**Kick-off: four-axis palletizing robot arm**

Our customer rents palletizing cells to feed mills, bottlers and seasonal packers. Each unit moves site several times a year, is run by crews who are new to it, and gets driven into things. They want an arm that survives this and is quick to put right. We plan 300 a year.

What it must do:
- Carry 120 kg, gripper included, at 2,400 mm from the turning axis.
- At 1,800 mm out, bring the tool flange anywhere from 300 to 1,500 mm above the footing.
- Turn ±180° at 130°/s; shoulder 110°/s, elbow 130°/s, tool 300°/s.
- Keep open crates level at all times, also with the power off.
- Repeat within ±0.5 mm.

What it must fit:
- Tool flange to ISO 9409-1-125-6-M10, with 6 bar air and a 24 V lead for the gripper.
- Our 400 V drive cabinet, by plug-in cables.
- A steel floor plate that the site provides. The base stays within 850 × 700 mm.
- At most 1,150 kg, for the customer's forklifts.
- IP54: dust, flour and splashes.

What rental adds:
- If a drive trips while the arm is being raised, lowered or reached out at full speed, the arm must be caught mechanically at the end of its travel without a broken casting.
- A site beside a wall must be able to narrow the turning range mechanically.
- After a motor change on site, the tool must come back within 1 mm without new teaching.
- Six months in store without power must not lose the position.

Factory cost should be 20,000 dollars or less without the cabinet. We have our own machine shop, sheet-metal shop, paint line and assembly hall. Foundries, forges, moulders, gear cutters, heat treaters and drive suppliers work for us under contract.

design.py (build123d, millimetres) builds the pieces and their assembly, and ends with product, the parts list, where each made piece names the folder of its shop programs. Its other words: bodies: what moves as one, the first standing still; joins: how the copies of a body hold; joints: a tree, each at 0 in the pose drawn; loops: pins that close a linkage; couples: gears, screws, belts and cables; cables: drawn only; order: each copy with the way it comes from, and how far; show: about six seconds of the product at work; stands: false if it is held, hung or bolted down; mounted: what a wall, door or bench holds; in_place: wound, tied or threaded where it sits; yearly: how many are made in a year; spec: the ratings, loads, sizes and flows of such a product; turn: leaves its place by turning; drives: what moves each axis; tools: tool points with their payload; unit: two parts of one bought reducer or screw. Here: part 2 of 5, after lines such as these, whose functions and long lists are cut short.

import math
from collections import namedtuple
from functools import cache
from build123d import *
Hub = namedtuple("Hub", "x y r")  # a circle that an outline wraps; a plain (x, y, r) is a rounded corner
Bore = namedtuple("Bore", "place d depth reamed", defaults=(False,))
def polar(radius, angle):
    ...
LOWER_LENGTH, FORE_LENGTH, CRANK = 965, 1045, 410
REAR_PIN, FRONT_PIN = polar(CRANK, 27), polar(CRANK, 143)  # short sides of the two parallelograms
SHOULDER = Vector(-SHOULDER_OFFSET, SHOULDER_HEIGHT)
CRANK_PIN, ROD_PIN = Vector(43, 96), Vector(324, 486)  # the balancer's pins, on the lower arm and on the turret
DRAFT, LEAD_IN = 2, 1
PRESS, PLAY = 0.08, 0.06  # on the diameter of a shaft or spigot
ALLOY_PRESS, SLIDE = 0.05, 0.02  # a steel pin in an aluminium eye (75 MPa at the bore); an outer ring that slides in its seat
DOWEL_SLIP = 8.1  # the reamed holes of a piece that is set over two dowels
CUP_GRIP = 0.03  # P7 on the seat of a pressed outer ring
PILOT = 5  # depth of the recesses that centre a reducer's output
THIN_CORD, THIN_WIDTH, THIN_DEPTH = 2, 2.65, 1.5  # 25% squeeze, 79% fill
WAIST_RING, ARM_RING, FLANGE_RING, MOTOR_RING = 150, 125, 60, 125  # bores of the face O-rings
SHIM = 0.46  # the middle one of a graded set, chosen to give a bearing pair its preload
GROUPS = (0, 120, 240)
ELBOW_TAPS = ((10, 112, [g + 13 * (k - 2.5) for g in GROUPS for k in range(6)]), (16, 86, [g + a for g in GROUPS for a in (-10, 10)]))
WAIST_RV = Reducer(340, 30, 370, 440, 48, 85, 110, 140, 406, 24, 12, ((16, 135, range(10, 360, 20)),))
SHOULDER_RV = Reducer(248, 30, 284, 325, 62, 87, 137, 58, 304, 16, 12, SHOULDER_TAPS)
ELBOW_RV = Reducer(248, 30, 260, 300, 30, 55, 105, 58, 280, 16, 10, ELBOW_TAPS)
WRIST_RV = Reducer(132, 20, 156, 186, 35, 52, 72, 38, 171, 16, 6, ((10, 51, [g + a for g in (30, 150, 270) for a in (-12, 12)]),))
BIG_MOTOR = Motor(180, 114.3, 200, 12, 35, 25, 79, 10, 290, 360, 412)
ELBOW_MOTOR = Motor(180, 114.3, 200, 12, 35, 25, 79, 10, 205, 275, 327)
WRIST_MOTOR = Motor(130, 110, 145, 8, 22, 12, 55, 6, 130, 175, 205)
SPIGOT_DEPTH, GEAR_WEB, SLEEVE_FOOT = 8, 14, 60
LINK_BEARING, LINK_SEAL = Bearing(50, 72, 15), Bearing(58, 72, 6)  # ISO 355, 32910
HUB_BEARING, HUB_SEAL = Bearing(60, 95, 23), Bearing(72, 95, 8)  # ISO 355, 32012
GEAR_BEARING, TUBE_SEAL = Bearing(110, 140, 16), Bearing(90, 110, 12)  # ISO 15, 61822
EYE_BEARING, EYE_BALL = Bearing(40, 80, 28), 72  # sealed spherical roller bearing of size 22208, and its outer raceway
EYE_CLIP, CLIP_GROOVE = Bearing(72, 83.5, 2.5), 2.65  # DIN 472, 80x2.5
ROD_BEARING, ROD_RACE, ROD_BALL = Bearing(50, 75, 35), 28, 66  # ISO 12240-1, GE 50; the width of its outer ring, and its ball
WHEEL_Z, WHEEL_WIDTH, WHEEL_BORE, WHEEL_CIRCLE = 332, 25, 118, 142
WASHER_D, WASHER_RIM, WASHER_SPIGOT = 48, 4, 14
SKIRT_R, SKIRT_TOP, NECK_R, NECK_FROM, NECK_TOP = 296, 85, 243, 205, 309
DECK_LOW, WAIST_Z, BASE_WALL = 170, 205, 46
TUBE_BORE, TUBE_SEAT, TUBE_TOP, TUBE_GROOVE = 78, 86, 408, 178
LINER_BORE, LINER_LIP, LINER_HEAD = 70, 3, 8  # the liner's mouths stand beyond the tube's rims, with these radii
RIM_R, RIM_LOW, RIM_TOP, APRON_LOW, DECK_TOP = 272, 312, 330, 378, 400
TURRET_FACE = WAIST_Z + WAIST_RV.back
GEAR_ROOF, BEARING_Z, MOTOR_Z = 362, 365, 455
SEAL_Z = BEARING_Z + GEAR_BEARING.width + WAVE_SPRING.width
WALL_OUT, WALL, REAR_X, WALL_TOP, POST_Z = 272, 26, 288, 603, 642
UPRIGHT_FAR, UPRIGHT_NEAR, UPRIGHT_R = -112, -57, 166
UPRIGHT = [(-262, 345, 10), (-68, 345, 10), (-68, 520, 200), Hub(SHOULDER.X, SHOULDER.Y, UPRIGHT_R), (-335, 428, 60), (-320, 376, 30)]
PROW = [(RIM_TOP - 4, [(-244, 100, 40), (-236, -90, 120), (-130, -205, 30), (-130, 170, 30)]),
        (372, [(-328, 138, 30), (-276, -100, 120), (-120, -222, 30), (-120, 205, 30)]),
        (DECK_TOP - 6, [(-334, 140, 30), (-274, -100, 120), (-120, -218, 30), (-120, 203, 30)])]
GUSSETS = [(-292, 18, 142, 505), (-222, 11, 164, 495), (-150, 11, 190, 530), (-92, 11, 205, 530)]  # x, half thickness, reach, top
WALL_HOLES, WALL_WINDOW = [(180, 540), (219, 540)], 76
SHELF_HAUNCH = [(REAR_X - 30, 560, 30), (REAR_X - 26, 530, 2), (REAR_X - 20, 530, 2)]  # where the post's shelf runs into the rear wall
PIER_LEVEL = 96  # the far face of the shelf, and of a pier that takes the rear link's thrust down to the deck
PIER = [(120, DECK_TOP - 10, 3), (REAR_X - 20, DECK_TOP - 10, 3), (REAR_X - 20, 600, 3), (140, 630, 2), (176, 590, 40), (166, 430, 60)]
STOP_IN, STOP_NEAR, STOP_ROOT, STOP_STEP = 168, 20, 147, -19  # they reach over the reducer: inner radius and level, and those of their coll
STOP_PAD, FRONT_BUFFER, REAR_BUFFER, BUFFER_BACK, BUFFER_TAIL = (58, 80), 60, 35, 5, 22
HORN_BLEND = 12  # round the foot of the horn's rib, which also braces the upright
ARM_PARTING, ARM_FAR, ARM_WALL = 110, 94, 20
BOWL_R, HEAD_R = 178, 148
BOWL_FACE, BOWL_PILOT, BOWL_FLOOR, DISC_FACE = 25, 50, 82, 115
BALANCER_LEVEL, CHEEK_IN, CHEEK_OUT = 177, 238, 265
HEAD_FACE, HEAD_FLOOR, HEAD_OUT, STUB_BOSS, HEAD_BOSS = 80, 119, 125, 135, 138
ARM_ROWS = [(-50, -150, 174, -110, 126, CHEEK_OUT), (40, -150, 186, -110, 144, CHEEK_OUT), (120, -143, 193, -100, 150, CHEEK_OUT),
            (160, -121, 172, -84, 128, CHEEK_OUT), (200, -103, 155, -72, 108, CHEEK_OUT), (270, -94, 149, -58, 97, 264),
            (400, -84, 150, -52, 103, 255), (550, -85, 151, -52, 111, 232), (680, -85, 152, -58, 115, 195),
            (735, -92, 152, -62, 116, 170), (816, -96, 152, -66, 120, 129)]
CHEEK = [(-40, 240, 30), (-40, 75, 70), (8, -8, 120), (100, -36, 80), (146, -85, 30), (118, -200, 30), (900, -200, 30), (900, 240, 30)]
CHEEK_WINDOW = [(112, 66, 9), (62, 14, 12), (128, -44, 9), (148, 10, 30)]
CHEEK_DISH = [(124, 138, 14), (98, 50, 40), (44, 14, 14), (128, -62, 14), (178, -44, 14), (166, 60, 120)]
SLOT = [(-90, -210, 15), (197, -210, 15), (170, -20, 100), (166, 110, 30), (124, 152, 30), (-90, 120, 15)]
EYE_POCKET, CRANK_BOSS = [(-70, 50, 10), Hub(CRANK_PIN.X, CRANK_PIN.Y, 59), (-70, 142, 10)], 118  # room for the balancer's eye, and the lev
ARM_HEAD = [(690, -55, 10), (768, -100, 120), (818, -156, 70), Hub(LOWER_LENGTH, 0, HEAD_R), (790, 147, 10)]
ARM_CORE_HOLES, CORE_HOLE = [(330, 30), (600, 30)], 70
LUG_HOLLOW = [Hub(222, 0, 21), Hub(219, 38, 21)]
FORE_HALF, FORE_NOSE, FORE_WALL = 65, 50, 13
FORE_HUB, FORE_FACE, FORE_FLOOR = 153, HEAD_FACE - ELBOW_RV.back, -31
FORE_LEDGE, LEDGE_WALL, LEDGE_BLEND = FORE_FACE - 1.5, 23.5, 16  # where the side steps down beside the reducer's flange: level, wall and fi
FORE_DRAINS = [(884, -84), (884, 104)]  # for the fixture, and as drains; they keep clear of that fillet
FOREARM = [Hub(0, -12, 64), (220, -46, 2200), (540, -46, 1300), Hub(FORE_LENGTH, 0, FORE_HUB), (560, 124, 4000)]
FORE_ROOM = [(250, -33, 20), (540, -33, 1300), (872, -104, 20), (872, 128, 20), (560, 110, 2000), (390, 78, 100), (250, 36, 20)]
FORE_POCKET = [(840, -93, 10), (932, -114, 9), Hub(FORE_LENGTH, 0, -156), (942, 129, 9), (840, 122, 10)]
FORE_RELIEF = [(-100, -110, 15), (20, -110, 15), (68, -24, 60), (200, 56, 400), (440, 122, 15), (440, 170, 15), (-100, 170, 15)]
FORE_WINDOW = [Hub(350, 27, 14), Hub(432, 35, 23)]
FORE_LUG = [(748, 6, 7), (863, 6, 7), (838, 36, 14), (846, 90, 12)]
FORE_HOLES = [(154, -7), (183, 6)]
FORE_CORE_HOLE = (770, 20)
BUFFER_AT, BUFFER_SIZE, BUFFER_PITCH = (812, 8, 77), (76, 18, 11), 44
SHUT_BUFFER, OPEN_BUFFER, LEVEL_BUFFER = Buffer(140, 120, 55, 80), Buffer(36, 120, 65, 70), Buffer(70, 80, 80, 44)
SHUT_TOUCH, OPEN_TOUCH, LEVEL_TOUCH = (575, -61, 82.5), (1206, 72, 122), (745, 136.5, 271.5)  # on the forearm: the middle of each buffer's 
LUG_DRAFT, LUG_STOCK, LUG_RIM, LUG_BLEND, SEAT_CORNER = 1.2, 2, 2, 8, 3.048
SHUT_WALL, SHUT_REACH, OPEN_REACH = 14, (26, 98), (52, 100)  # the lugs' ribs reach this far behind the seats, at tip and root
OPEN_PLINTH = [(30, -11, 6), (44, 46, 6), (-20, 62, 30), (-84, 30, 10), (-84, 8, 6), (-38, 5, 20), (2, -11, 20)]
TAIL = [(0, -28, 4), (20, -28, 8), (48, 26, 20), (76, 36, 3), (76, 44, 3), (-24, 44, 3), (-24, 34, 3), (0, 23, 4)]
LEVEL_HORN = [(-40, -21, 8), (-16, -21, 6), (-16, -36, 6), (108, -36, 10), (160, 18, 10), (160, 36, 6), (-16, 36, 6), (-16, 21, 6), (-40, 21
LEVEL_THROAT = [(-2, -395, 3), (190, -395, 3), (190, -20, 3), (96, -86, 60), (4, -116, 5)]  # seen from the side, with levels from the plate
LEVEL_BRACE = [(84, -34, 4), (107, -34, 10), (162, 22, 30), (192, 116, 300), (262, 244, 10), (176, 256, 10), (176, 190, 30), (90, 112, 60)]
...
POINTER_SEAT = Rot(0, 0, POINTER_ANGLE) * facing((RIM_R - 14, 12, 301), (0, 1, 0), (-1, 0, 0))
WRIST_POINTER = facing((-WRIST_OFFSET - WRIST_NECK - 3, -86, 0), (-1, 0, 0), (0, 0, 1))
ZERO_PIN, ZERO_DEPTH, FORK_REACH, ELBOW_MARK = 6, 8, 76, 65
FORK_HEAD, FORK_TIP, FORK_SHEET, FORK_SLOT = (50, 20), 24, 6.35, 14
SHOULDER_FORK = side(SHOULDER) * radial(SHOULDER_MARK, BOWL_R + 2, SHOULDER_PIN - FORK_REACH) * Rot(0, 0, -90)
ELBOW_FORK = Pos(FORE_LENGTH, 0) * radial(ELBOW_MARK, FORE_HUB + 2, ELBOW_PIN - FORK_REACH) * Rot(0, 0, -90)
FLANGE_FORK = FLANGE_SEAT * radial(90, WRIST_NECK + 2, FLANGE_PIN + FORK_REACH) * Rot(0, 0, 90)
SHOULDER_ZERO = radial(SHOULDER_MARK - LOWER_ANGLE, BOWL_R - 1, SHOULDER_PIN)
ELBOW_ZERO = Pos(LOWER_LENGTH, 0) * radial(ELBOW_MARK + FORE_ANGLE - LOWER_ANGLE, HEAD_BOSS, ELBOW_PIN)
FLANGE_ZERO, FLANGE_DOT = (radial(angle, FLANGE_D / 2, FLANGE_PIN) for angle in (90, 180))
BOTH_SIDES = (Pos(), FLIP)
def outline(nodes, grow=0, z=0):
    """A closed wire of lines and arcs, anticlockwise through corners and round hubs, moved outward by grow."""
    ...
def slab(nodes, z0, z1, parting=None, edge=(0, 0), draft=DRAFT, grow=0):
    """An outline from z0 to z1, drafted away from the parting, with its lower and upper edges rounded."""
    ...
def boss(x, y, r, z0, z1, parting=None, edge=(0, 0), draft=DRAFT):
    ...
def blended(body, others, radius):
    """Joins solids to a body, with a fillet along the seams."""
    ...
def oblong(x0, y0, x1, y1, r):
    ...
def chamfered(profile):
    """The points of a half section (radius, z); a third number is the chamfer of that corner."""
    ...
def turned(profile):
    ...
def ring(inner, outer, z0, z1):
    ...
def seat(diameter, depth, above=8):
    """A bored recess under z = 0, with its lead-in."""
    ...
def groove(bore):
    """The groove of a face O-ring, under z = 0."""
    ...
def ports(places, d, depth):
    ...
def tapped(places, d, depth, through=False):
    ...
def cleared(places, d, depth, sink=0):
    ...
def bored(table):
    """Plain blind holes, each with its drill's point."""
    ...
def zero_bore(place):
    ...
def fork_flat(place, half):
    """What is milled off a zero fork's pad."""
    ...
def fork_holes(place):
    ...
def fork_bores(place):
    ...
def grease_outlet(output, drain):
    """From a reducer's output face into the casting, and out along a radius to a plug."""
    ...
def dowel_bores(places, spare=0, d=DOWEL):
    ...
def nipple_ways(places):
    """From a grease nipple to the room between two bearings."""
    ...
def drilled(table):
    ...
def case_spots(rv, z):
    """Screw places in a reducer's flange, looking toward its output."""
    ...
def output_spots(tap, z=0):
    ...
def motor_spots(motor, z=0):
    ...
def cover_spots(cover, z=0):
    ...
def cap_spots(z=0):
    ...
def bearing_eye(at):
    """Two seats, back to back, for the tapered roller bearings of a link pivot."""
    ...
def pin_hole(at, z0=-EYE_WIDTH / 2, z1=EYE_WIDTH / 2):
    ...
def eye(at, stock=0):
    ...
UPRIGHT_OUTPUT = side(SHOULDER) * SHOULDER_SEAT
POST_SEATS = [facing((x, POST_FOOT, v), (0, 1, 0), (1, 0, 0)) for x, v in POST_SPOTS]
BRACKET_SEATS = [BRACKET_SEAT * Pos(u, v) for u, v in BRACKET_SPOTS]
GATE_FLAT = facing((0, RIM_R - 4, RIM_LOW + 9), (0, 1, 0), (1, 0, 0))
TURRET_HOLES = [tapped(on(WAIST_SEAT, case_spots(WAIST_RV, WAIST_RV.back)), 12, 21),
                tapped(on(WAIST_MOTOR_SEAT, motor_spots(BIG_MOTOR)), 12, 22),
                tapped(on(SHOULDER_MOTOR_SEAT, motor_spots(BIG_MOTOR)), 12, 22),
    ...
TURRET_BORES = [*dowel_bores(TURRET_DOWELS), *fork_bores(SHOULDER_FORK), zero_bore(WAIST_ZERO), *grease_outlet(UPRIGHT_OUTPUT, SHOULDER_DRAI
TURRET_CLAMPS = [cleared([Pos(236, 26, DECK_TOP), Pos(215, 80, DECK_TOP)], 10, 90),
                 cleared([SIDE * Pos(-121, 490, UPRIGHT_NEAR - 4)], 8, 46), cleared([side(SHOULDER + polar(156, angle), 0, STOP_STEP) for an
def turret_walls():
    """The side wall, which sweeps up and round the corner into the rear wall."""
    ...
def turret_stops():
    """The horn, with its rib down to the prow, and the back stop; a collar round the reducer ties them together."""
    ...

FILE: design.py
@cache
def turret_skin(stock=0):
    with BuildPart() as skin:
        add(turned([(0, TURRET_FACE - stock), (WAIST_RV.flange / 2, TURRET_FACE - stock), (WAIST_RV.flange / 2 + 1, RIM_LOW), (RIM_R, RIM_LOW), (RIM_R - 1, RIM_TOP),
                    (RIM_R - 14, RIM_TOP + 8), (RIM_R - 26, DECK_TOP), (0, DECK_TOP)]))
        fillet(skin.edges().filter_by(GeomType.CIRCLE).filter_by_position(Axis.Z, RIM_TOP + 5, DECK_TOP), 18)
        add(blended(skin.part, [SIDE * slab(UPRIGHT, UPRIGHT_FAR + 5, UPRIGHT_NEAR - 4, edge=(5, 5))], 8), mode=Mode.REPLACE)
        add(turret_walls())
        apron = slab([(-84, 3 - WALL_OUT, 8), (REAR_X - 6, 3 - WALL_OUT, 59), (REAR_X - 6, 58, 30), (170, 150, 20), (-84, 0, 20)], APRON_LOW + 1, DECK_TOP, draft=0)
        add(blended(apron, [SIDE * slab(PIER, PIER_LEVEL, PIER_LEVEL + WALL, draft=0)], 8))
        # The prow spreads from the rim to carry the upright.
        prow = Solid.make_loft([outline(nodes, z=z) for z, nodes in PROW], ruled=True)
        add(blended(prow.fillet(8, prow.edges().group_by(Axis.Z)[-1]), [side(SHOULDER) * turret_stops()], HORN_BLEND))
        add(side(SHOULDER) * boss(0, 0, 140, UPRIGHT_FAR - stock, UPRIGHT_NEAR))
        root = -UPRIGHT_FAR - 15
        add([Plane.YZ.location * slab([(root, DECK_TOP - 20, 6), (y, DECK_TOP - 20, 6), (root, z, 6)], x - half, x + half, edge=(5, 5)) for x, half, y, z in GUSSETS])
        add(WAIST_MOTOR_SEAT * slab(oblong(-90, -90, 90, 90, 24), RIM_TOP - MOTOR_Z - 8, stock, draft=0))
        # The shelf for the link post reaches forward over the balancer. It stands on the pier, and a haunch ties it to the rear wall and its corner.
        shelf = [(86, 630, 3), (136, 621, 80), *SHELF_HAUNCH, (REAR_X - 14, 590, 6), (REAR_X - 14, 614, 6), (250, 614, 8), (248, POST_Z + stock, 0.3), (86, POST_Z + stock, 0.3)]
        add(SIDE * slab(shelf, PIER_LEVEL, PLATE_LEVEL + 52, draft=0))
        add(AT_BRACKET * BRACKET_SEAT * slab(oblong(-BRACKET_HALF - 2, -100, BRACKET_HALF + 2, 104, 10), -WALL - 10, stock, draft=0))
        add(slab(oblong(-344, -22, -NECK_R - 6, 22, 6), 296, 319, RIM_LOW, (3, 3)))  # striker for the site's stop blocks
        add(POINTER_SEAT * slab(oblong(-11, -9, 11, 20, 4), -24, 0, draft=0))  # lug of the zero pointer
    return skin.part


@cache
def turret_room():
    """The gear case under the deck, with the pinion's well."""
    with BuildPart() as room:
        add(boss(0, 0, 213, WHEEL_Z - 8, GEAR_ROOF, edge=(8, 8)))
        add(boss(0, 0, WAIST_RV.case / 2 - 3, TURRET_FACE - 35, WHEEL_Z, RIM_LOW))
        add(WAIST_MOTOR_SEAT * boss(0, 0, 46, WHEEL_Z - 6 - MOTOR_Z, 10, edge=(4, 0), draft=0))
    return room.part


def turret_windows():
    return [WALL_BUSH * ring(0, WALL_WINDOW, -WALL - 5, 5),
            AT_BRACKET * BRACKET_SEAT * slab(oblong(-CHEEK_GAP - 2, -46, CHEEK_GAP + 2, 76, 12), -WALL - 15, 10, draft=0),
            SIDE * slab([(-322, 368, 3), (-262, 336, 5), (-250, 364, 5)], 20, 220, draft=0),
            SIDE * slab(oblong(-262, 408, -165, 460, 16), UPRIGHT_NEAR - 11, UPRIGHT_NEAR, UPRIGHT_NEAR, (6, 0))]


def make_turret():
    with BuildPart() as turret:
        add(turret_skin())
        add([turret_room(), *turret_windows()], mode=Mode.SUBTRACT)
        add([Pos(0, 0, TURRET_FACE) * FLIP * seat(WAIST_RV.case, 40),
             Pos(0, 0, GEAR_ROOF) * FLIP * seat(GEAR_BEARING.outer + SLIDE, SEAL_Z - GEAR_ROOF),
             Pos(0, 0, SEAL_Z) * FLIP * seat(TUBE_SEAL.outer, TUBE_SEAL.width),
             ring(0, TUBE_SEAL.bore + 6, GEAR_ROOF, DECK_TOP + 5),
             WAIST_MOTOR_SEAT * seat(BIG_MOTOR.spigot, SPIGOT_DEPTH),
             SHOULDER_MOTOR_SEAT * seat(BIG_MOTOR.spigot, SPIGOT_DEPTH),
             SHOULDER_MOTOR_SEAT * ring(0, 80, -60, 0),
             GATE_FLAT * ring(0, 120, 0, 5), fork_flat(SHOULDER_FORK, 160),
             WAIST_MOTOR_SEAT * groove(MOTOR_RING), SHOULDER_MOTOR_SEAT * groove(MOTOR_RING), UPRIGHT_OUTPUT * groove(ARM_RING),
             side(SHOULDER, 0, UPRIGHT_NEAR) * seat(SHOULDER_RV.output, PILOT)], mode=Mode.SUBTRACT)
        add(drilled(TURRET_HOLES + TURRET_CLAMPS) + bored(TURRET_BORES), mode=Mode.SUBTRACT)
    return turret.part


# ---- Lower arm
CRANK_SEAT = Pos(CRANK_PIN.X, CRANK_PIN.Y, CHEEK_OUT - 2)
CRANK_FOOT = Pos(CRANK_PIN.X, CRANK_PIN.Y, CRANK_BOSS)
CRANK_DEPTH, CRANK_SOCKET = CRANK_SEAT.position.Z - CRANK_BOSS, 25  # down to the disc's boss, and into it
CRANK_SPOTS = circle_of(66, 6, 0, 15)
LOWER_HOLES = [tapped(on(SHOULDER_SEAT, case_spots(SHOULDER_RV, SHOULDER_RV.back)), 12, 24),
               *[cleared(on(ELBOW_OUTPUT, output_spots(tap, HEAD_FACE - HEAD_FLOOR)), tap[0], HEAD_FLOOR - HEAD_FACE, tap[0] - 2) for tap in ELBOW_RV.taps],
               tapped(on(CRANK_SEAT, CRANK_SPOTS), 6, 14),
               tapped([p for strap in ARM_STRAPS for p in on(strap, STRAP_SPOTS)], 6, 14),
               tapped([p for at in STOP_SEATS for p in on(at, STOP_SPOTS)], 8, 18),
               tapped([*on(SHUT_SEAT, SHUT_SPOTS), *on(OPEN_SEAT, OPEN_SPOTS)], 8, 15),
               ports([ELBOW_DRAIN], 16, 14),
               cleared([Pos(726, -41, ARM_FAR - 2) * FLIP], 10, 88),
               ports([DISC_PLUG], 16, DISC_FACE - BOWL_FLOOR)]
LOWER_BORES = [zero_bore(SHOULDER_ZERO), zero_bore(ELBOW_ZERO), *grease_outlet(ELBOW_OUTPUT, ELBOW_DRAIN)]


def arm_row(x):
    """The lower arm's sizes at x, on a smooth curve through its rows."""
    rates = [[(q - p) / (b[0] - a[0]) for p, q in zip(a, b)] for a, b in zip(ARM_ROWS, ARM_ROWS[1:])]
    slopes = [rates[0], *([2 * p * q / (p + q) if p * q > 0 else 0 for p, q in zip(a, b)] for a, b in zip(rates, rates[1:])), rates[-1]]
    k = max(i for i, row in enumerate(ARM_ROWS[:-1]) if row[0] <= x)
    step = ARM_ROWS[k + 1][0] - ARM_ROWS[k][0]
    t = (x - ARM_ROWS[k][0]) / step
    return [(1 - t) ** 2 * ((1 + 2 * t) * a + t * step * p) + t * t * ((3 - 2 * t) * b + (t - 1) * step * q)
            for a, b, p, q in zip(ARM_ROWS[k], ARM_ROWS[k + 1], slopes[k], slopes[k + 1])]


def arm_section(x, wall):
    """A box section with a broad bevel along each outer edge."""
    _, rear, front, rear_crease, front_crease, top = arm_row(x)
    knee = (ARM_PARTING + top) / 2
    lean = (knee - ARM_PARTING) * math.tan(math.radians(DRAFT))
    if wall:
        corners = [(rear + wall, ARM_FAR + wall, 8), (front - wall, ARM_FAR + wall, 8), (front - lean - wall, knee - 6, 10),
                   (front_crease - wall / 2, top - wall, 10), (rear_crease + wall / 2, top - wall, 10), (rear + lean + wall, knee - 6, 10)]
    else:
        corners = [(rear + 14, ARM_FAR, 10), (front - 14, ARM_FAR, 10), (front, ARM_PARTING - 1.5, 4), (front - lean, knee, 8), (front_crease, top, 10),
                   (rear_crease, top, 10), (rear + lean, knee, 8), (rear, ARM_PARTING - 1.5, 4)]
    return Plane.YZ.location * outline(corners, z=x)


def arm_beam(x0, x1, count, wall=0):
    return Solid.make_loft([arm_section(x0 + (x1 - x0) * k / count, wall) for k in range(count + 1)])

def stop_lug():
    """A wedge between the two buffers, on a plinth that ties it to the bowl and the beam."""
    def wedge(inner, outer, proud):
        corners = zip((1, 1, 0, 0), (inner, outer, outer, inner))
        return [(*tuple((STOP_SEATS[k] * Pos(x, 0, proud)).position)[:2], 5) for k, x in corners]

    inner, outer, tip = -STOP_PAD[0] / 2, STOP_PAD[0] / 2 + BUFFER_TAIL + 6, STOP_NEAR - STOP_PAD[1] - 2
    return [slab(wedge(inner, outer, 2), tip, ARM_FAR, tip, draft=-1.2), slab(wedge(inner - 16, outer + 6, 10), BOWL_FACE + 3, ARM_FAR + 5, BOWL_FACE, (3, 0), -4)]


def shut_lug(reach):
    """A wall with a rib behind each screw."""
    end, inner, outer = SHUT_BUFFER.length / 2, (SHUT_BUFFER.pitch - SHUT_WALL) / 2, (SHUT_BUFFER.pitch + SHUT_WALL) / 2
    half = [(LUG_STOCK, end, 3), (-SHUT_WALL, end, 5), (-SHUT_WALL, outer, 6.5), (-reach, outer, 5), (-reach, inner, 5), (-SHUT_WALL, inner, 6.5)]
    return half + [(x, -y, r) for x, y, r in reversed(half)]


def open_lug(reach):
    """One rib, between the edge of the head and the underside of the shut forearm."""
    return [(LUG_STOCK, -15, 3), (LUG_STOCK, 16, 3), (-reach, 16, 4), (-reach, 4.5, 4), (-40, 2, 20)]


def elbow_lug(plan, reach, buffer):
    """Grows from its tip, beyond the buffer, into the lower arm's far wall."""
    tip, root = -buffer.width / 2 - LUG_RIM, ARM_FAR + 3
    return Solid.make_loft([outline(plan(reach[0]), 0, tip), outline(plan(reach[1]), (root - tip) * math.tan(math.radians(LUG_DRAFT)), root)], ruled=True)


def buffer_flat(place, buffer, corner=0):
    """What is milled off a lug for its buffer."""
    x, y = buffer.length / 2 + 10, buffer.width / 2 + LUG_RIM
    return place * slab(oblong(-x, -y - 10, x, y + corner, 4), 0, 12, edge=(corner, 0), draft=0)


@cache
def lower_arm_skin():
    with BuildPart() as skin:
        add(arm_beam(ARM_ROWS[0][0], ARM_ROWS[-1][0], 24))
        add(slab(CHEEK, ARM_FAR - 10, CHEEK_OUT + 3, ARM_FAR - 10, (0, 18)), mode=Mode.INTERSECT)
        add(blended(skin.part, [SHUT_LUG * elbow_lug(shut_lug, SHUT_REACH, SHUT_BUFFER)], LUG_BLEND), mode=Mode.REPLACE)
        add(boss(0, 0, BOWL_R, BOWL_FACE, DISC_FACE, ARM_PARTING, (0, 4)))
        add(slab(ARM_HEAD, ARM_FAR - 2, HEAD_OUT, ARM_PARTING, (4, 3)))
        add(boss(LOWER_LENGTH, 0, 136, HEAD_FLOOR, HEAD_OUT + 1, HEAD_OUT + 1, (3, 0), 10), mode=Mode.SUBTRACT)
        add(boss(LOWER_LENGTH, 0, HEAD_BOSS, HEAD_FACE - PILOT, ARM_FAR, ARM_FAR))
        add(boss(LOWER_LENGTH, 0, 62, HEAD_FLOOR, STUB_BOSS, HEAD_FLOOR))
        add([Pos(LOWER_LENGTH, 0) * Rot(0, 0, g + 60) * slab(oblong(80, -20, 118, 20, 7), HEAD_FLOOR, HEAD_FLOOR + 4, HEAD_FLOOR, (0, 2), 10) for g in GROUPS])
        add([p * boss(0, 0, 14, -26, 0, 0, draft=-8) for strap in ARM_STRAPS for p in on(strap, STRAP_SPOTS)])
        add(boss(737, 48, 20, FORE_HALF + 5, ARM_FAR + 5, ARM_FAR + 5, (3, 0)))  # meets the elbow's thin buffer late in the closing buffer's stroke
        add(stop_lug())
        add(OPEN_LUG * slab(OPEN_PLINTH, HEAD_FACE - PILOT + 2, ARM_FAR, ARM_FAR, (2, 0), 8))
        add(OPEN_LUG * elbow_lug(open_lug, OPEN_REACH, OPEN_BUFFER))
    return skin.part


def arm_core_holes():
    return [boss(x, y, CORE_HOLE / 2 + 0.3, ARM_FAR - 40, ARM_FAR + ARM_WALL + 5, ARM_PARTING, draft=1.2) for x, y in ARM_CORE_HOLES]


@cache
def lower_arm_room():
    """The hollow of the beam, which reaches into the stop lug's plinth, and its two core holes."""
    with BuildPart() as room:
        add(arm_beam(196, 706, 10, ARM_WALL))
        add(arm_core_holes())
        add(slab(LUG_HOLLOW, BOWL_FACE + 10, ARM_FAR + ARM_WALL + 2, ARM_FAR + ARM_WALL + 2, (8, 0), 6))
    return room.part


@cache
def lower_arm_slot(stock=0):
    """Room for the balancer between the foot's disc and the cheek, and the windows into it."""
    with BuildPart() as slot:
        add(slab(SLOT, DISC_FACE, CHEEK_IN, edge=(8, 8), draft=0))
        add(slab(EYE_POCKET, BALANCER_LEVEL - EYE_LENGTH / 2 - 6, BALANCER_LEVEL + EYE_LENGTH / 2 + 6, edge=(6, 6), draft=0))
        add(boss(CRANK_PIN.X, CRANK_PIN.Y, SPACER_D / 2 + 0.5, DISC_FACE - 1, CRANK_BOSS + stock, DISC_FACE - 1), mode=Mode.SUBTRACT)
        add(slab(CHEEK_WINDOW, CHEEK_IN - 10, CHEEK_OUT + 20, CHEEK_IN - 10))
        add(facing((62, 140, 172), (0, 1, 0), (1, 0, 0)) * slab([Hub(-24, 0, 15), Hub(24, 0, 15)], -15, 70, draft=0))
    return slot.part


def bowl_hollow():
    return boss(0, 0, SHOULDER_RV.case / 2 - 3, BOWL_FACE - 4, BOWL_FLOOR, BOWL_FACE - 4, (0, 4))


def cheek_dish():
    return slab(CHEEK_DISH, CHEEK_OUT - 9, CHEEK_OUT + 2, CHEEK_OUT + 2, (3, 0), 40)


def make_lower_arm():
    head = Pos(LOWER_LENGTH, 0)
    with BuildPart() as arm:
        add(lower_arm_skin())
        for hollow in (lower_arm_room(), lower_arm_slot(), cheek_dish()):
            add(hollow, mode=Mode.SUBTRACT)
        add([bowl_hollow(), Pos(0, 0, BOWL_FACE) * FLIP * seat(SHOULDER_RV.case, BOWL_PILOT),
             head * Pos(0, 0, HEAD_FACE - PILOT) * FLIP * seat(ELBOW_RV.output, PILOT),
             ELBOW_OUTPUT * groove(ARM_RING), ELBOW_OUTPUT * seat(74, 9), ELBOW_OUTPUT * Pos(0, 0, -9) * seat(HUB_BEARING.bore, 60),
             CRANK_SEAT * ring(0, CAP_D + 2, 0, 10), CRANK_SEAT * seat(CRANK_SHANK, CRANK_DEPTH), CRANK_FOOT * ring(0, EYE_BEARING.bore, -CRANK_SOCKET, 1),
             buffer_flat(SHUT_SEAT, SHUT_BUFFER), buffer_flat(OPEN_SEAT, OPEN_BUFFER),
             *(at * slab(oblong(-50, -STOP_PAD[1] / 2 - 2, 80, STOP_PAD[1] / 2 + 2, 1), 0, 8, draft=0) for at in STOP_SEATS)], mode=Mode.SUBTRACT)
        add(drilled(LOWER_HOLES) + bored(LOWER_BORES), mode=Mode.SUBTRACT)
    return arm.part


# ---- Forearm
FOREARM_HOLES = [tapped(on(ELBOW_SEAT, case_spots(ELBOW_RV, ELBOW_RV.back)), 10, 34),
                 tapped(on(ELBOW_MOTOR_SEAT, motor_spots(ELBOW_MOTOR)), 12, 20),
                 tapped(on(BUFFER_SEAT, pair_of(BUFFER_PITCH)), 5, 12),
                 fork_holes(ELBOW_FORK),
                 tapped([*on(FORE_STRAP, STRAP_SPOTS), *on(FORE_CLAMP, CLAMP_SPOTS)], 6, FORE_WALL + 3, True),
                 ports([FORE_PLUG], 16, FORE_HALF + FORE_FLOOR),
                 tapped([Pos(x, y) * way * Pos(0, 0, FORE_HALF + 2) for x, y in FORE_HOLES for way in BOTH_SIDES], 12, 34, True),
                 cleared([Pos(x, y) * way * Pos(0, 0, FORE_HALF) for x, y in FORE_DRAINS for way in BOTH_SIDES], 8, FORE_HALF + 3)]


@cache
def forearm_skin(stock=0):
    with BuildPart() as skin:
        add(slab(FOREARM, -FORE_HALF, FORE_HALF, edge=(10, 10)))
        relief = slab(FORE_RELIEF, FORE_NOSE - 2, FORE_HALF + 1, FORE_HALF + 1, (5, 0), 12)
        add([relief, relief.mirror(Plane.XY)], mode=Mode.SUBTRACT)
        add(boss(0, 0, 42, -FORE_NOSE - stock, FORE_NOSE + stock))
        add(boss(FORE_LENGTH + 90, 0, 254, FORE_LEDGE, FORE_HALF + 1, FORE_HALF + 1, (LEDGE_BLEND, 0)), mode=Mode.SUBTRACT)
        add(boss(FORE_LENGTH, 0, ELBOW_RV.flange / 2, FORE_FACE - 3, FORE_FACE + stock, FORE_FACE - 3))
        add(Pos(FORE_LENGTH, 0) * Rot(0, 0, ELBOW_MARK) * slab(oblong(FORE_HUB - 14, -30, FORE_HUB + 5, 30, 5), -10, FORE_FACE - 5, 0))  # the zero fork's pad
        flange_room = boss(FORE_LENGTH, 0, FORE_HUB + 2, FORE_LEDGE - 2, FORE_HALF, FORE_HALF, (3, 0), LUG_DRAFT)
        add(behind(OPEN_TOUCH) * slab(TAIL, 3 - FORE_HALF, FORE_HALF - 3, edge=(1.5, 1.5), draft=LUG_DRAFT) - flange_room)  # meets the opening buffer
        add(slab(FORE_LUG, FORE_HALF - 1, ARM_FAR - 6, FORE_HALF - 1, (0, 2)))
        add(slab([(792, 22, 2), (826, 22, 2), (830, 56, 2)], FORE_HALF + 2, ARM_FAR, ARM_FAR), mode=Mode.SUBTRACT)
        add(slab([Hub(x, y, 19) for x, y in FORE_HOLES], -FORE_HALF - 2, FORE_HALF + 2, edge=(1.5, 1.5)))
    return skin.part


@cache
def forearm_room():
    with BuildPart() as room:
        add(slab(FORE_ROOM, FORE_WALL - FORE_HALF, FORE_HALF - FORE_WALL, edge=(8, 8)))
        add(slab([Hub(-6, -50, 11), (220, -30, 200), (420, -28, 14), (420, 88, 14), Hub(44, 30, 11), Hub(0, 0, -38)], -34, 34, edge=(6, 6)))
        add(slab(FORE_POCKET, FORE_WALL + 3 - FORE_HALF, FORE_LEDGE - LEDGE_WALL, 0, (6, 6)))
        add(slab(FORE_WINDOW, -FORE_HALF - 25, FORE_HALF + 25, grow=2))
        add(boss(*FORE_CORE_HOLE, CORE_HOLE / 2 + 1.3, -FORE_HALF - 30, 0, 0, draft=1.2))
    return room.part


def make_forearm():
    with BuildPart() as arm:
        add(forearm_skin())
        add(forearm_room(), mode=Mode.SUBTRACT)
        add([Pos(FORE_LENGTH, 0, FORE_FACE) * seat(ELBOW_RV.case, FORE_FACE - FORE_FLOOR),
             ELBOW_MOTOR_SEAT * seat(ELBOW_MOTOR.spigot, 40), BUFFER_SEAT * slab(oblong(-11, -66, 14, 66, 1), 0, 5, draft=0),
             ELBOW_MOTOR_SEAT * groove(MOTOR_RING), pin_hole(Vector(), -FORE_NOSE, FORE_NOSE),
             fork_flat(ELBOW_FORK, 40)], mode=Mode.SUBTRACT)
        add(drilled(FOREARM_HOLES) + bored(fork_bores(ELBOW_FORK)), mode=Mode.SUBTRACT)
    return arm.part


# ---- Wrist housing
WRIST_PAD_SEATS = [Pos(x, -33, level) for x, level in zip(WRIST_PADS, (121, 111))]
WRIST_HOLES = [tapped(on(FLANGE_SEAT, case_spots(WRIST_RV, WRIST_RV.back)), 6, 21),
               tapped(on(WRIST_MOTOR_SEAT, motor_spots(WRIST_MOTOR)), 8, 20),
               ports(WRIST_PLUGS, 10, WRIST_NECK - WRIST_RV.case / 2 + 1),
               tapped([p for way in BOTH_SIDES for p in on(way, cover_spots(FORK_COVER, FORK_OUT))], 6, 15),
               tapped(on(WRIST_POINTER, POINTER_SPOTS), 4, 10), fork_holes(FLANGE_FORK),
               tapped(on(OUTLET_SEAT, OUTLET_SPOTS), 6, WRIST_WALL + 4, True),
               tapped([p for pad in WRIST_PAD_SEATS for p in on(pad, pair_of(19))], 6, 8)]


def wrist_barrel(wall, low):
    """A round front with two flat sides that close in toward the pivot and lean in toward the horn."""
    plan = [Hub(0, 0, BARREL_R), (300, -84, 20), (300, 84, 20)]
    lean = [(-130, -120, 20), (130, -120, 20), (130, 66, 20), (84, 220, 200), (84, 360, 20), (-82, 360, 20), (-82, 208, 200), (-130, 66, 20)]
    with BuildPart() as barrel:
        add(WRIST_AXIS * slab(plan, low, 325, edge=(8, 0), draft=0, grow=-wall))
        add(Rot(0, 90, 0) * slab(lean, -400, 100, draft=0, grow=-wall), mode=Mode.INTERSECT)
    return barrel.part


@cache
def wrist_skin(stock=0):
    with BuildPart() as skin:
        add(wrist_barrel(0, WRIST_LOW - 12))
        add(slab(WRIST_SIDE, -130, 130, draft=1.5, grow=2), mode=Mode.INTERSECT)
        add(blended(skin.part, [WRIST_AXIS * ring(0, 2 * WRIST_NECK, WRIST_FACE, WRIST_LOW + 10)], 5), mode=Mode.REPLACE)
        add(WRIST_POINTER * slab(oblong(-11, -14, 11, 22, 3), -8, 0, draft=0))
        add([pad * slab([Hub(0, -10, 12), Hub(0, 10, 12)], -10, 0, 0, (0, 1.5), -8) for pad in WRIST_PAD_SEATS])
        add(FLANGE_FORK * slab(oblong(-FORK_HEAD[0] / 2 - 2, -9, FORK_HEAD[0] / 2 + 2, 9, 4), -9, stock, -9, draft=4))
        add(OUTLET_SEAT * slab([Hub(*tuple(spot.position)[:2], 11) for spot in OUTLET_SPOTS], -8, 0, 0, draft=-8))
    return skin.part


def wrist_bosses(stock=0):
    return [*(way * boss(0, 0, 61, FORK_IN, FORK_OUT + stock, FORK_IN) for way in BOTH_SIDES),
            boss(FRONT_PIN.X, FRONT_PIN.Y, EYE_R + 1, HORN_FAR - stock, HORN_NEAR + stock, 0, draft=1.5)]


@cache
def wrist_room(stock=0):
    """The motor's well and the fork for the forearm, open toward the elbow, and the two windows."""
    inside = [(-340, -100, 10), (76, -100, 10), (76, 50, 10), (-296, 318, 10), (-300, 176, 30), (-340, 104, 40)]
    with BuildPart() as room:
        add(wrist_barrel(WRIST_WALL, WRIST_SEAT - 4))
        add(slab(inside, -130, 130, draft=1.5), mode=Mode.INTERSECT)
        add([slab(oblong(-86, -100, 78, 0, 10), -79, 79), slab(WRIST_WINDOW, -140, 140, draft=1.5, grow=3)])
        add(WRIST_AXIS * ring(0, 172, WRIST_LOW, WRIST_SEAT + stock), mode=Mode.SUBTRACT)
    return room.part


def make_wrist_housing():
    with BuildPart() as housing:
        add(wrist_skin())
        add(wrist_room(), mode=Mode.SUBTRACT)
        add(wrist_bosses())
        add([WRIST_AXIS * Pos(0, 0, WRIST_FACE) * FLIP * seat(WRIST_RV.case, WRIST_CAVITY),
             WRIST_MOTOR_SEAT * ring(0, WRIST_MOTOR.spigot, -40, 5), WRIST_MOTOR_SEAT * ring(0, WRIST_MOTOR.spigot + 2 * THIN_WIDTH, -THIN_DEPTH, 1),
             *[way * Pos(0, 0, FORK_OUT) * seat(LINK_BEARING.outer, FORK_OUT - FORK_IN + 2) for way in BOTH_SIDES],
             *[way * ring(0, FORK_FACE, FORK_OUT, FORK_OUT + 9) for way in BOTH_SIDES],
             pin_hole(FRONT_PIN, HORN_FAR, HORN_NEAR)], mode=Mode.SUBTRACT)
        add(drilled(WRIST_HOLES) + bored(fork_bores(FLANGE_FORK)), mode=Mode.SUBTRACT)
    return housing.part


# ---- Levelling links
UPPER_HOLES = [tapped([Pos(x, 0, BAR_HALF + 2) for x in UPPER_BOSSES], 8, 2 * BAR_HALF + 4, True), tapped(NIPPLES[3:], NIPPLE_THREAD, NIPPLE_DEPTH + 2)]
PLATE_HOLES = [tapped(cover_spots(HUB_COVER, HUB_NEAR), 6, 15), tapped(on(PLATE_STRAP, STRAP_SPOTS), 6, 15), tapped(on(LEVEL_SEAT, LEVEL_SPOTS), 8, 15),
               tapped([Pos(REAR_PIN) * NIPPLES[1], Pos(FRONT_PIN) * NIPPLES[2]], NIPPLE_THREAD, NIPPLE_DEPTH + 2)]
POST_HOLES = [tapped(cover_spots(POST_COVER, EYE_WIDTH / 2), 5, 12), cleared(on(Pos(), POST_SEATS, FOOT_THICK), 8, FOOT_THICK),
              tapped(NIPPLES[:1], NIPPLE_THREAD, NIPPLE_DEPTH + 2)]
UPPER_BORES, PLATE_BORES = nipple_ways(UPPER_HOLES[-1].places), nipple_ways(PLATE_HOLES[-1].places)
POST_BORES = nipple_ways(POST_HOLES[-1].places) + dowel_bores([place * FLIP for place in POST_DOWELS], 2, DOWEL_SLIP)


@cache
def upper_link_bar():
    half = UPPER_DEPTH / 2
    with BuildPart() as bar:
        add(slab([Hub(0, 0, 44), (52, -half, 60), (FORE_LENGTH - 52, -half, 60), Hub(FORE_LENGTH, 0, 44), (FORE_LENGTH - 52, half, 60), (52, half, 60)],
                 -BAR_HALF, BAR_HALF, edge=(4, 4)))
        pockets = [slab([Hub(a + 44, 0, 22), Hub(b - 44, 0, 22)], WEB_HALF, BAR_HALF + 1, BAR_HALF + 1, (5, 0), 8) for a, b in zip(UPPER_BOSSES, UPPER_BOSSES[1:])]
        add([way * pocket for way in BOTH_SIDES for pocket in pockets], mode=Mode.SUBTRACT)
        pads = [[Hub(x, 0, 17)] for x in UPPER_BOSSES[1:3]] + [[Hub(x, -9, 17), Hub(x, 9, 17)] for x in UPPER_BOSSES[::3]]
        add([slab(pad, -BAR_HALF - 2, BAR_HALF + 2, edge=(1.5, 1.5)) for pad in pads])
    return bar.part


def upper_link_skin(stock=0):
    return blended(upper_link_bar(), [eye(Vector(x, 0), stock) for x in (0, FORE_LENGTH)], 5)


def make_upper_link():
    with BuildPart() as link:
        add(upper_link_skin())
        add([*bearing_eye(Vector()), pin_hole(Vector(FORE_LENGTH, 0)), *drilled(UPPER_HOLES)], mode=Mode.SUBTRACT)
        add(bored(UPPER_BORES), mode=Mode.SUBTRACT)
    return link.part


def bowed(x0, x1, half, z):
    """A round-ended band along the rear link's arc, from x0 to x1."""
    radius = (REAR_CHORD ** 2 / 4 + REAR_BOW ** 2) / (2 * REAR_BOW)
    centre = Vector(REAR_CHORD / 2, radius - REAR_BOW, z)
    a, b = (math.degrees(math.asin((x - centre.X) / radius)) - 90 for x in (x0, x1))
    outer, inner = ([centre + polar(r, angle) for angle in (a, (a + b) / 2, b)] for r in (radius + half, radius - half))
    arcs = [outer, (outer[2], centre + polar(radius, b) + polar(half, b + 90), inner[2]), inner[::-1], (inner[0], centre + polar(radius, a) + polar(half, a - 90), outer[0])]
    return Wire([Edge.make_three_point_arc(*points) for points in arcs])


@cache
def rear_link_bar():
    middle = LOWER_LENGTH / 2
    with BuildPart() as pockets:
        add([Solid.make_loft([bowed(a, b, 26, REAR_WEB), bowed(a, b, 28, REAR_HALF + 1)], ruled=True) for a, b in ((122, middle - 69), (middle + 69, LOWER_LENGTH - 122))])
        add(boss(middle, -REAR_BOW, 21, REAR_WEB, REAR_HALF + 1, REAR_HALF + 1, draft=8))
        fillet(pockets.edges().group_by(Axis.Z)[0], 4)
    with BuildPart() as bar:
        add(slab(REAR_LINK, -REAR_HALF, REAR_HALF, edge=(5, 5)))
        add([pockets.part, pockets.part.mirror(Plane.XY)], mode=Mode.SUBTRACT)
        pad = slab(oblong(-14, -27, 14, 27, 10), -REAR_HALF - 2, REAR_HALF + 2, edge=(1.5, 1.5))
        add([Pos(x, y) * Rot(0, 0, angle) * pad for x, y, angle in ((70, -24, -17), (892, -7, 19))])
    return bar.part


def rear_link_skin(stock=0):
    return blended(rear_link_bar(), [eye(Vector(LOWER_LENGTH, 0), stock)], 2.5) + eye(Vector(), stock)


def make_rear_link():
    with BuildPart() as link:
        add(rear_link_skin())
        add([pin_hole(Vector(x, 0)) for x in (0, LOWER_LENGTH)], mode=Mode.SUBTRACT)
    return link.part


@cache
def plate_web():
    half = EYE_WIDTH / 2 - 3
    with BuildSketch() as slot:  # lets a key reach the elbow's screws
        SlotArc(Edge.make_circle(ELBOW_TAPS[0][1] + 2, start_angle=59, end_angle=121), 28)
    with BuildPart() as web:
        add(slab(PLATE, -half, half, edge=(4, 4)))
        add(slab(PLATE_POCKET, WEB_HALF + 3, half + 1, half + 1, (4, 0), 8), mode=Mode.SUBTRACT)  # the far side, where the rear link thrusts, is solid
        extrude(slot.sketch, half + 1, both=True, taper=-3, mode=Mode.SUBTRACT)
        add(PLATE_STRAP * slab([Hub(0, -22, 10), Hub(0, 22, 10)], -18, 0, 0, draft=-8))
    return web.part


def level_horn():
    """Reaches over the forearm's back. A brace takes its twist along the plate's front arm to the hub; both keep clear of the hanging upper link."""
    with BuildPart() as horn:
        add(slab(LEVEL_HORN, LEVEL_TIP, WEB_HALF, 0, (0, 3), LUG_DRAFT))
        add(SIDE * slab(LEVEL_THROAT, -LEVEL_BUFFER.length, LEVEL_BUFFER.length, draft=0), mode=Mode.SUBTRACT)
        add(slab(LEVEL_BRACE, HUB_FAR + 2, 0, 0, (2, 0)))
    return LEVEL_LUG * horn.part


def plate_skin(stock=0):
    hub = boss(0, 0, HUB_R, HUB_FAR - stock, HUB_NEAR + stock, 0)
    return blended(blended(plate_web(), [hub], 6), [eye(REAR_PIN, stock), eye(FRONT_PIN, stock)], 2.5) + level_horn()


def make_triangular_plate():
    with BuildPart() as plate:
        add(plate_skin())
        add([*bearing_eye(REAR_PIN), *bearing_eye(FRONT_PIN), ring(0, HUB_BEARING.outer - 9, HUB_FAR, HUB_NEAR), buffer_flat(LEVEL_SEAT, LEVEL_BUFFER, SEAT_CORNER),
             Pos(0, 0, HUB_NEAR) * seat(HUB_BEARING.outer - CUP_GRIP, HUB_NEAR - HUB_LAND[1]),
             Pos(0, 0, HUB_FAR) * FLIP * seat(HUB_BEARING.outer - CUP_GRIP, HUB_LAND[0] - HUB_FAR)], mode=Mode.SUBTRACT)
        add(drilled(PLATE_HOLES), mode=Mode.SUBTRACT)
        add(bored(PLATE_BORES), mode=Mode.SUBTRACT)
    return plate.part

@cache
def post_frame():
    low, top = POST_FOOT + 2, POST_FOOT + FOOT_THICK + 2
    with BuildPart() as frame:
        add(slab([(-27, low, 6), (128, low, 6), (96, -70, 400), Hub(0, 0, 46), (-52, -40, 100)], -16, 16, edge=(4, 4)))
        add(slab([(14, low + 1, 6), (125, low + 1, 6), (93, -70, 400), (40, 14, 6), (-6, -10, 6)], -22, 22, edge=(4, 4)))
        add(slab([(34, top + 4, 4), (72, top + 4, 4), (50, -100, 150), (26, -58, 6)], -23, 23, draft=-3), mode=Mode.SUBTRACT)
        add(slab(oblong(-31, POST_FOOT - 3, 132, top + 1, 3), -50, 50, draft=1.5))
    return frame.part


def make_link_post():
    with BuildPart() as post:
        add([post_frame(), eye(Vector())])
        split(bisect_by=Plane(POST_SOLE), keep=Keep.BOTTOM)
        with Locations(*((0, POST_FOOT + FOOT_THICK + 5, way * (FOOT_LAND + 15)) for way in (-1, 1))):
            Box(300, 10, 30, mode=Mode.SUBTRACT)
        add([*bearing_eye(Vector()), *drilled(POST_HOLES)], mode=Mode.SUBTRACT)
        add(bored(POST_BORES), mode=Mode.SUBTRACT)
    return post.part


# ---- Balancer mounts
BRACKET_FLANGE, ROD_PIN_END, ROD_PIN_PITCH = 19, 44, 36
BRACKET_HOLES = [cleared(on(Pos(), BRACKET_SEATS, BRACKET_FLANGE), 12, BRACKET_FLANGE, 3),
                 cleared(pair_of(ROD_PIN_PITCH, 0, BRACKET_HALF), 6, BRACKET_HALF - ROD_PIN_END, 3)]
BRACKET_BORES = dowel_bores([place * FLIP for place in BRACKET_DOWELS], 2, DOWEL_SLIP)
EYE_SPOTS = [p * FLIP for p in on(EYE_SEAT, EYE_RING, -EYE_PLATE)]
EYE_HOLES = [cleared(EYE_SPOTS, 8, EYE_PLATE), tapped([EYE_NIPPLE], NIPPLE_THREAD, (EYE_HUB - EYE_BEARING.outer) / 2 + 1, True)]


@cache
def bracket_skin():
    x0, x1 = REAR_X - ROD_PIN.X - 3, REAR_X - ROD_PIN.X + BRACKET_FLANGE + 1
    return slab([(x0, -99, 4), (x1, -99, 6), (x1, -70, 6), (68, 0, 26), (x1, 70, 6), (x1, 99, 6), (x0, 99, 4)], -BRACKET_HALF, BRACKET_HALF, edge=(2, 2), draft=1.5)


def bracket_room():
    """Room for the rod's eye, and the boss against which its bearing is drawn."""
    top = ROD_BEARING.width / 2 - 2.5
    with BuildPart() as room:
        add(slab([(-90, -48, 8), (-8, -48, 6), (14, -76, 8), (90, -76, 8), (90, 76, 8), (12, 76, 8), (-9, 50, 6), (-90, 76, 8)], -CHEEK_GAP, CHEEK_GAP, edge=(3, 3)))
        add(boss(0, 0, ROD_SHANK / 2 - 1.2, top, CHEEK_GAP + 1, top, draft=-25), mode=Mode.SUBTRACT)
    return room.part


def make_cylinder_bracket():
    with BuildPart() as bracket:
        add(bracket_skin())
        split(bisect_by=Plane(BRACKET_SEAT))
        add([bracket_room(), Pos(0, 0, -BRACKET_HALF) * FLIP * seat(ROD_SHANK, BRACKET_HALF + ROD_BEARING.width / 2),
             ring(0, ROD_BEARING.bore, 0, ROD_PIN_END)], mode=Mode.SUBTRACT)
        add(drilled(BRACKET_HOLES) + bored(BRACKET_BORES), mode=Mode.SUBTRACT)
    return bracket.part


@cache
def cylinder_eye_skin(stock=0):
    r, root = EYE_FLANGE / 2, EYE_HUB / 2 - 8 - EYE_REACH
    with BuildPart() as neck:
        add(turned([(0, root), (19, root), (24, root + 30), (25, -52), (EYE_FLARE, -EYE_PLATE - 9), (EYE_FLARE, -EYE_PLATE), (r, -EYE_PLATE), (r, 0), (0, 0)]))
        fillet(neck.edges().filter_by(GeomType.CIRCLE).filter_by_position(Axis.Z, -60, -40), 90)
    with BuildPart() as skin:
        add([EYE_SEAT * neck.part, boss(0, 0, EYE_HUB / 2, -EYE_LENGTH / 2 - stock, EYE_LENGTH / 2 + stock)])
    return skin.part


def make_cylinder_eye():
    half, ring_half = EYE_LENGTH / 2, EYE_BEARING.width / 2
    with BuildPart() as part:
        add(cylinder_eye_skin())
        add([Pos(0, 0, half) * seat(EYE_BEARING.outer - CUP_GRIP, half + ring_half), ring(0, EYE_CLIP.outer, ring_half, ring_half + CLIP_GROOVE),
             ring(0, EYE_LIP.outer, EYE_LIP.width - half, 0), ring(0, EYE_LIP.bore, -half, 0)], mode=Mode.SUBTRACT)
        add([EYE_SEAT * seat(40, PILOT), *drilled(EYE_HOLES)], mode=Mode.SUBTRACT)
    return part.part


# ---- Turned pieces: half sections as (radius, z, chamfer)
PIN_R, SEAL_R = LINK_BEARING.bore / 2, LINK_SEAL.bore / 2
CUP_Z = EYE_WIDTH / 2 - SEAT_DEPTH
CONE_Z = CUP_Z + LINK_BEARING.width
COLLAR_LENGTH = EYE_WIDTH / 2 + EYE_GAP - CONE_Z
PIN_END, CAP_FACE = CONE_Z - SHIM, EYE_WIDTH / 2 + 2 + COVER_THICK
FORK_CUP = FORE_NOSE + COLLAR_LENGTH + LINK_BEARING.width
STUB_HEAD, NUT_Z = HEAD_FACE + 9 - PLATE_LEVEL, HUB_LAND[1] + HUB_BEARING.width
SNUG = 0.005  # k5 on the radius of a bearing's journal


def pin_section(grip):
    """A headed pin that is pressed through one piece and carries the bearings of the next."""
    head, tight = -EYE_WIDTH / 2 - EYE_GAP - grip, PIN_R + ALLOY_PRESS / 2
    return [(0, head - 8), (30, head - 8, 1), (30, head), (tight, head), (tight, head + EYE_WIDTH - 2), (PIN_R + SNUG, head + EYE_WIDTH - 1),
            (PIN_R + SNUG, PIN_END, 1), (0, PIN_END)]


def collar_section(bore, outer, length):
    return [(bore / 2 + 0.1, 0, 0.5), (outer / 2, 0, 0.5), (outer / 2, length, 1), (bore / 2 + 0.1, length, 0.5)]


def cover_section(cover, bore, spigot, recess):
    """A cover whose spigot enters a bearing's seat."""
    r = (bore - COVER_PLAY) / 2
    return [(0, recess), (r - 4.5, recess), (r - 4.5, -spigot), (r, -spigot, 0.5), (r, 0), (cover[0] / 2, 0), (cover[0] / 2, COVER_THICK, 1), (0, COVER_THICK)]


LINK_PIN, HORN_PIN = pin_section(EYE_WIDTH), pin_section(HORN_NEAR - HORN_FAR)
WRIST_PIN = [(0, -FORK_CUP), (PIN_R + SNUG, -FORK_CUP, 1), (PIN_R + SNUG, -FORE_NOSE), (PIN_R + ALLOY_PRESS / 2, 1 - FORE_NOSE), (PIN_R + ALLOY_PRESS / 2, FORE_NOSE - 1),
             (PIN_R + SNUG, FORE_NOSE), (PIN_R + SNUG, FORK_CUP, 1), (0, FORK_CUP)]
STUB_R = HUB_BEARING.bore / 2
PLATE_STUB = [(0, STUB_HEAD - 8), (36, STUB_HEAD - 8, 1), (36, STUB_HEAD), (STUB_R + PRESS / 2, STUB_HEAD), (STUB_R + PRESS / 2, STUB_BOSS - PLATE_LEVEL - 2),
              (STUB_R + SNUG, STUB_BOSS - PLATE_LEVEL - 1), (STUB_R + SNUG, NUT_Z - 5, 0.5), (STUB_R - 1.5, NUT_Z - 5), (STUB_R - 1.5, NUT_Z - 1), (STUB_R, NUT_Z - 1),
              (STUB_R, NUT_Z + 13, 1.5), (0, NUT_Z + 13)]  # M60x2 for the locknut
LINK_COLLAR = collar_section(LINK_BEARING.bore, LINK_SEAL.bore, COLLAR_LENGTH)
HUB_COLLAR = collar_section(HUB_BEARING.bore, HUB_SEAL.bore, PLATE_LEVEL + HUB_LAND[0] - HUB_BEARING.width - STUB_BOSS)
PIVOT_CAP = [(0, CONE_Z), (SEAL_R, CONE_Z, 1), (SEAL_R, CAP_FACE - COVER_THICK), (CAP_D / 2, CAP_FACE - COVER_THICK), (CAP_D / 2, CAP_FACE, 1), (0, CAP_FACE)]
END_PLATE = [(0, CONE_Z), (SEAL_R, CONE_Z, 0.5), (SEAL_R, CONE_Z + 6, 0.5), (0, CONE_Z + 6)]
POST_CAP = cover_section(POST_COVER, LINK_BEARING.outer, 4, 6)
FORK_CAP = cover_section(FORK_COVER, LINK_BEARING.outer, FORK_OUT - FORK_CUP - SHIM, -18)
HUB_CAP = cover_section(HUB_COVER, HUB_BEARING.outer, 4, 2)
CRANK_R, CRANK_LENGTH, CRANK_HEAD = (EYE_BEARING.bore - SLIDE) / 2, CRANK_DEPTH + CRANK_SOCKET - 1, 12
CRANK_STEP, SHANK_R = CRANK_SEAT.position.Z - BALANCER_LEVEL - EYE_BEARING.width / 2, (CRANK_SHANK - SLIDE) / 2
CRANK_SHAFT = [(0, -CRANK_LENGTH), (CRANK_R, -CRANK_LENGTH, 2), (CRANK_R, -CRANK_STEP), (SHANK_R, -CRANK_STEP, 1), (SHANK_R, 0), (CAP_D / 2, 0),
               (CAP_D / 2, CRANK_HEAD, 1), (0, CRANK_HEAD)]
ROD_PIN_R, ROD_SHANK_R, ROD_PIN_TIP = (ROD_BEARING.bore - SLIDE) / 2, (ROD_SHANK - SLIDE) / 2, ROD_PIN_END - END_PLAY
ROD_SHAFT = [(0, -BRACKET_HALF), (ROD_SHANK_R, -BRACKET_HALF, 1), (ROD_SHANK_R, -ROD_BEARING.width / 2, 0.5), (ROD_PIN_R, -ROD_BEARING.width / 2),
             (ROD_PIN_R, ROD_PIN_TIP, 1), (0, ROD_PIN_TIP)]  # its two screws clamp the inner ring between its shoulder and the bracket's boss
SPACER_LENGTH, SPACER_R = BALANCER_LEVEL - EYE_BEARING.width / 2 - CRANK_BOSS - END_PLAY, EYE_BEARING.bore / 2 + 0.1
EYE_SPACER = [(SPACER_R, -SPACER_LENGTH, 0.5), (SPACER_D / 2, -SPACER_LENGTH, 0.5), (SPACER_D / 2, -3), (SPACER_D / 2 + 2, -3), (SPACER_D / 2 + 2, -1.5),
              (SPACER_D / 2, -1.5), (SPACER_D / 2, 0), (SPACER_R, 0, 1)]  # its collar keeps it in the eye until the pin is in
SPIGOT_R = (BIG_MOTOR.shaft - COVER_PLAY) / 2
PINION_WASHER = [(0, -WASHER_SPIGOT), (SPIGOT_R, -WASHER_SPIGOT, 1), (SPIGOT_R, 0), (WASHER_D / 2, 0), (WASHER_D / 2, WASHER_RIM, 0.5), (0, WASHER_RIM)]
TUBE_R, TUBE_ROOT = (TUBE_SEAT + PRESS) / 2, TUBE_SEAT - 2 * THIN_DEPTH
CABLE_TUBE = [(TUBE_BORE / 2, DECK_LOW, 1.5), (TUBE_R, DECK_LOW, 1), (TUBE_R, WAIST_Z), (TUBE_SEAL.bore / 2, WAIST_Z),
              (TUBE_SEAL.bore / 2, TUBE_TOP, 2), (TUBE_BORE / 2, TUBE_TOP, 1.5)]
LINER_R, LINER_LOW, LINER_TOP = (TUBE_BORE + PRESS) / 2, DECK_LOW - 2 * LINER_LIP, TUBE_TOP + LINER_HEAD
TUBE_LINER = [(LINER_BORE / 2, LINER_LOW), (LINER_R, LINER_LOW, 0.5), (LINER_R, TUBE_TOP), (TUBE_SEAL.bore / 2, TUBE_TOP), (TUBE_SEAL.bore / 2, LINER_TOP, 1),
              (LINER_BORE / 2, LINER_TOP)]
TOOL_FACE = PILOT - FLANGE_HEIGHT
TOOL_FLANGE = [(0, TOOL_FACE + 8), (TOOL_RECESS / 2, TOOL_FACE + 8), (TOOL_RECESS / 2, TOOL_FACE, 0.5), (FLANGE_LIP / 2, TOOL_FACE, 1), (FLANGE_LIP / 2, TOOL_FACE + 7, 1),
               (FLANGE_D / 2, TOOL_FACE + 7), (FLANGE_D / 2, PILOT, 0.5), (WRIST_RV.output / 2, PILOT, 0.5), (WRIST_RV.output / 2, 0), (0, 0)]
PIN_HOLES = [tapped(cap_spots(PIN_END), 6, 15)]
CAP_HOLES = [cleared(cap_spots(CAP_FACE), 6, CAP_FACE - CONE_Z, 6), tapped([Pos(0, 0, CAP_FACE)], 8, CAP_FACE - CONE_Z, True)]
END_PLATE_HOLES = [cleared(cap_spots(CONE_Z + 6), 6, 6)]
POST_CAP_HOLES = [cleared(cover_spots(POST_COVER, COVER_THICK), 5, COVER_THICK, 3)]
FORK_CAP_HOLES = [cleared(cover_spots(FORK_COVER, COVER_THICK), 6, COVER_THICK, 6)]
CLAMP_COVER_HOLES = [*FORK_CAP_HOLES, tapped(on(COVER_CLAMP, CLAMP_SPOTS), 6, 14)]
HUB_CAP_HOLES = [cleared(cover_spots(HUB_COVER, COVER_THICK), 6, COVER_THICK, 6)]
CRANK_HOLES = [cleared(on(Pos(), CRANK_SPOTS, CRANK_HEAD), 6, CRANK_HEAD, 6)]
ROD_PIN_HOLES = [tapped(pair_of(ROD_PIN_PITCH, 0, ROD_PIN_TIP), 6, 15)]
WASHER_HOLES = [cleared([Pos(0, 0, WASHER_RIM)], 8, WASHER_RIM + WASHER_SPIGOT)]
FLANGE_HOLES = [cleared(output_spots(WRIST_RV.taps[0], TOOL_FACE), 10, -TOOL_FACE, 16),
                tapped([p * FLIP for p in circle_of(TOOL_CIRCLE, 6, TOOL_FACE)], 10, 16)]
DOWEL_SEAT = Pos(0, TOOL_CIRCLE / 2, TOOL_FACE) * FLIP
FLANGE_PORTS = [ports([FLANGE_DRAIN], 10, 9)]
FLANGE_BORES = [zero_bore(FLANGE_ZERO), Bore(FLANGE_DOT, 3, 1), Bore(FLANGE_DRAIN, 9, FLANGE_D / 2 - 10), Bore(Pos(polar(12, 105)), 7, 10)]


def lathe_piece(section, holes=()):
    with BuildPart() as piece:
        with BuildSketch(Plane.XZ):
            Polygon(*chamfered(section), align=None)
        revolve(axis=Axis.Z)
        if holes:
            add(drilled(holes), mode=Mode.SUBTRACT)
    return piece.part


def make_link_pin():
    return lathe_piece(LINK_PIN, PIN_HOLES)


def make_horn_pin():
    return lathe_piece(HORN_PIN, PIN_HOLES)


def make_wrist_pin():
    return lathe_piece(WRIST_PIN)


def make_plate_stub():
    return lathe_piece(PLATE_STUB)


def make_link_collar():
    return lathe_piece(LINK_COLLAR)


def make_hub_collar():
    return lathe_piece(HUB_COLLAR)


def make_pivot_cap():
    return lathe_piece(PIVOT_CAP, CAP_HOLES)


def make_end_plate():
    return lathe_piece(END_PLATE, END_PLATE_HOLES)


def make_post_cover():
    return lathe_piece(POST_CAP, POST_CAP_HOLES)


def make_wrist_cover():
    return lathe_piece(FORK_CAP, FORK_CAP_HOLES)


def make_clamp_cover():
    return lathe_piece(FORK_CAP, CLAMP_COVER_HOLES)


def make_elbow_cover():
    return lathe_piece(HUB_CAP, HUB_CAP_HOLES)


def make_crank_pin():
    return lathe_piece(CRANK_SHAFT, CRANK_HOLES)


def make_rod_pin():
    return lathe_piece(ROD_SHAFT, ROD_PIN_HOLES)


def make_eye_spacer():
    return lathe_piece(EYE_SPACER)


def make_pinion_washer():
    return lathe_piece(PINION_WASHER, WASHER_HOLES)


def make_cable_tube():
    with BuildPart() as tube:
        add(lathe_piece(CABLE_TUBE))
        add(ring(TUBE_ROOT, TUBE_SEAL.bore, TUBE_GROOVE, TUBE_GROOVE + THIN_WIDTH), mode=Mode.SUBTRACT)
    return tube.part


def make_tube_liner():
    with BuildPart() as liner:
        add(lathe_piece(TUBE_LINER))
        for end, radius in ((0, LINER_LIP), (-1, LINER_HEAD)):
            fillet(liner.edges().group_by(Axis.Z)[end].sort_by(SortBy.LENGTH)[0], radius)
    return liner.part
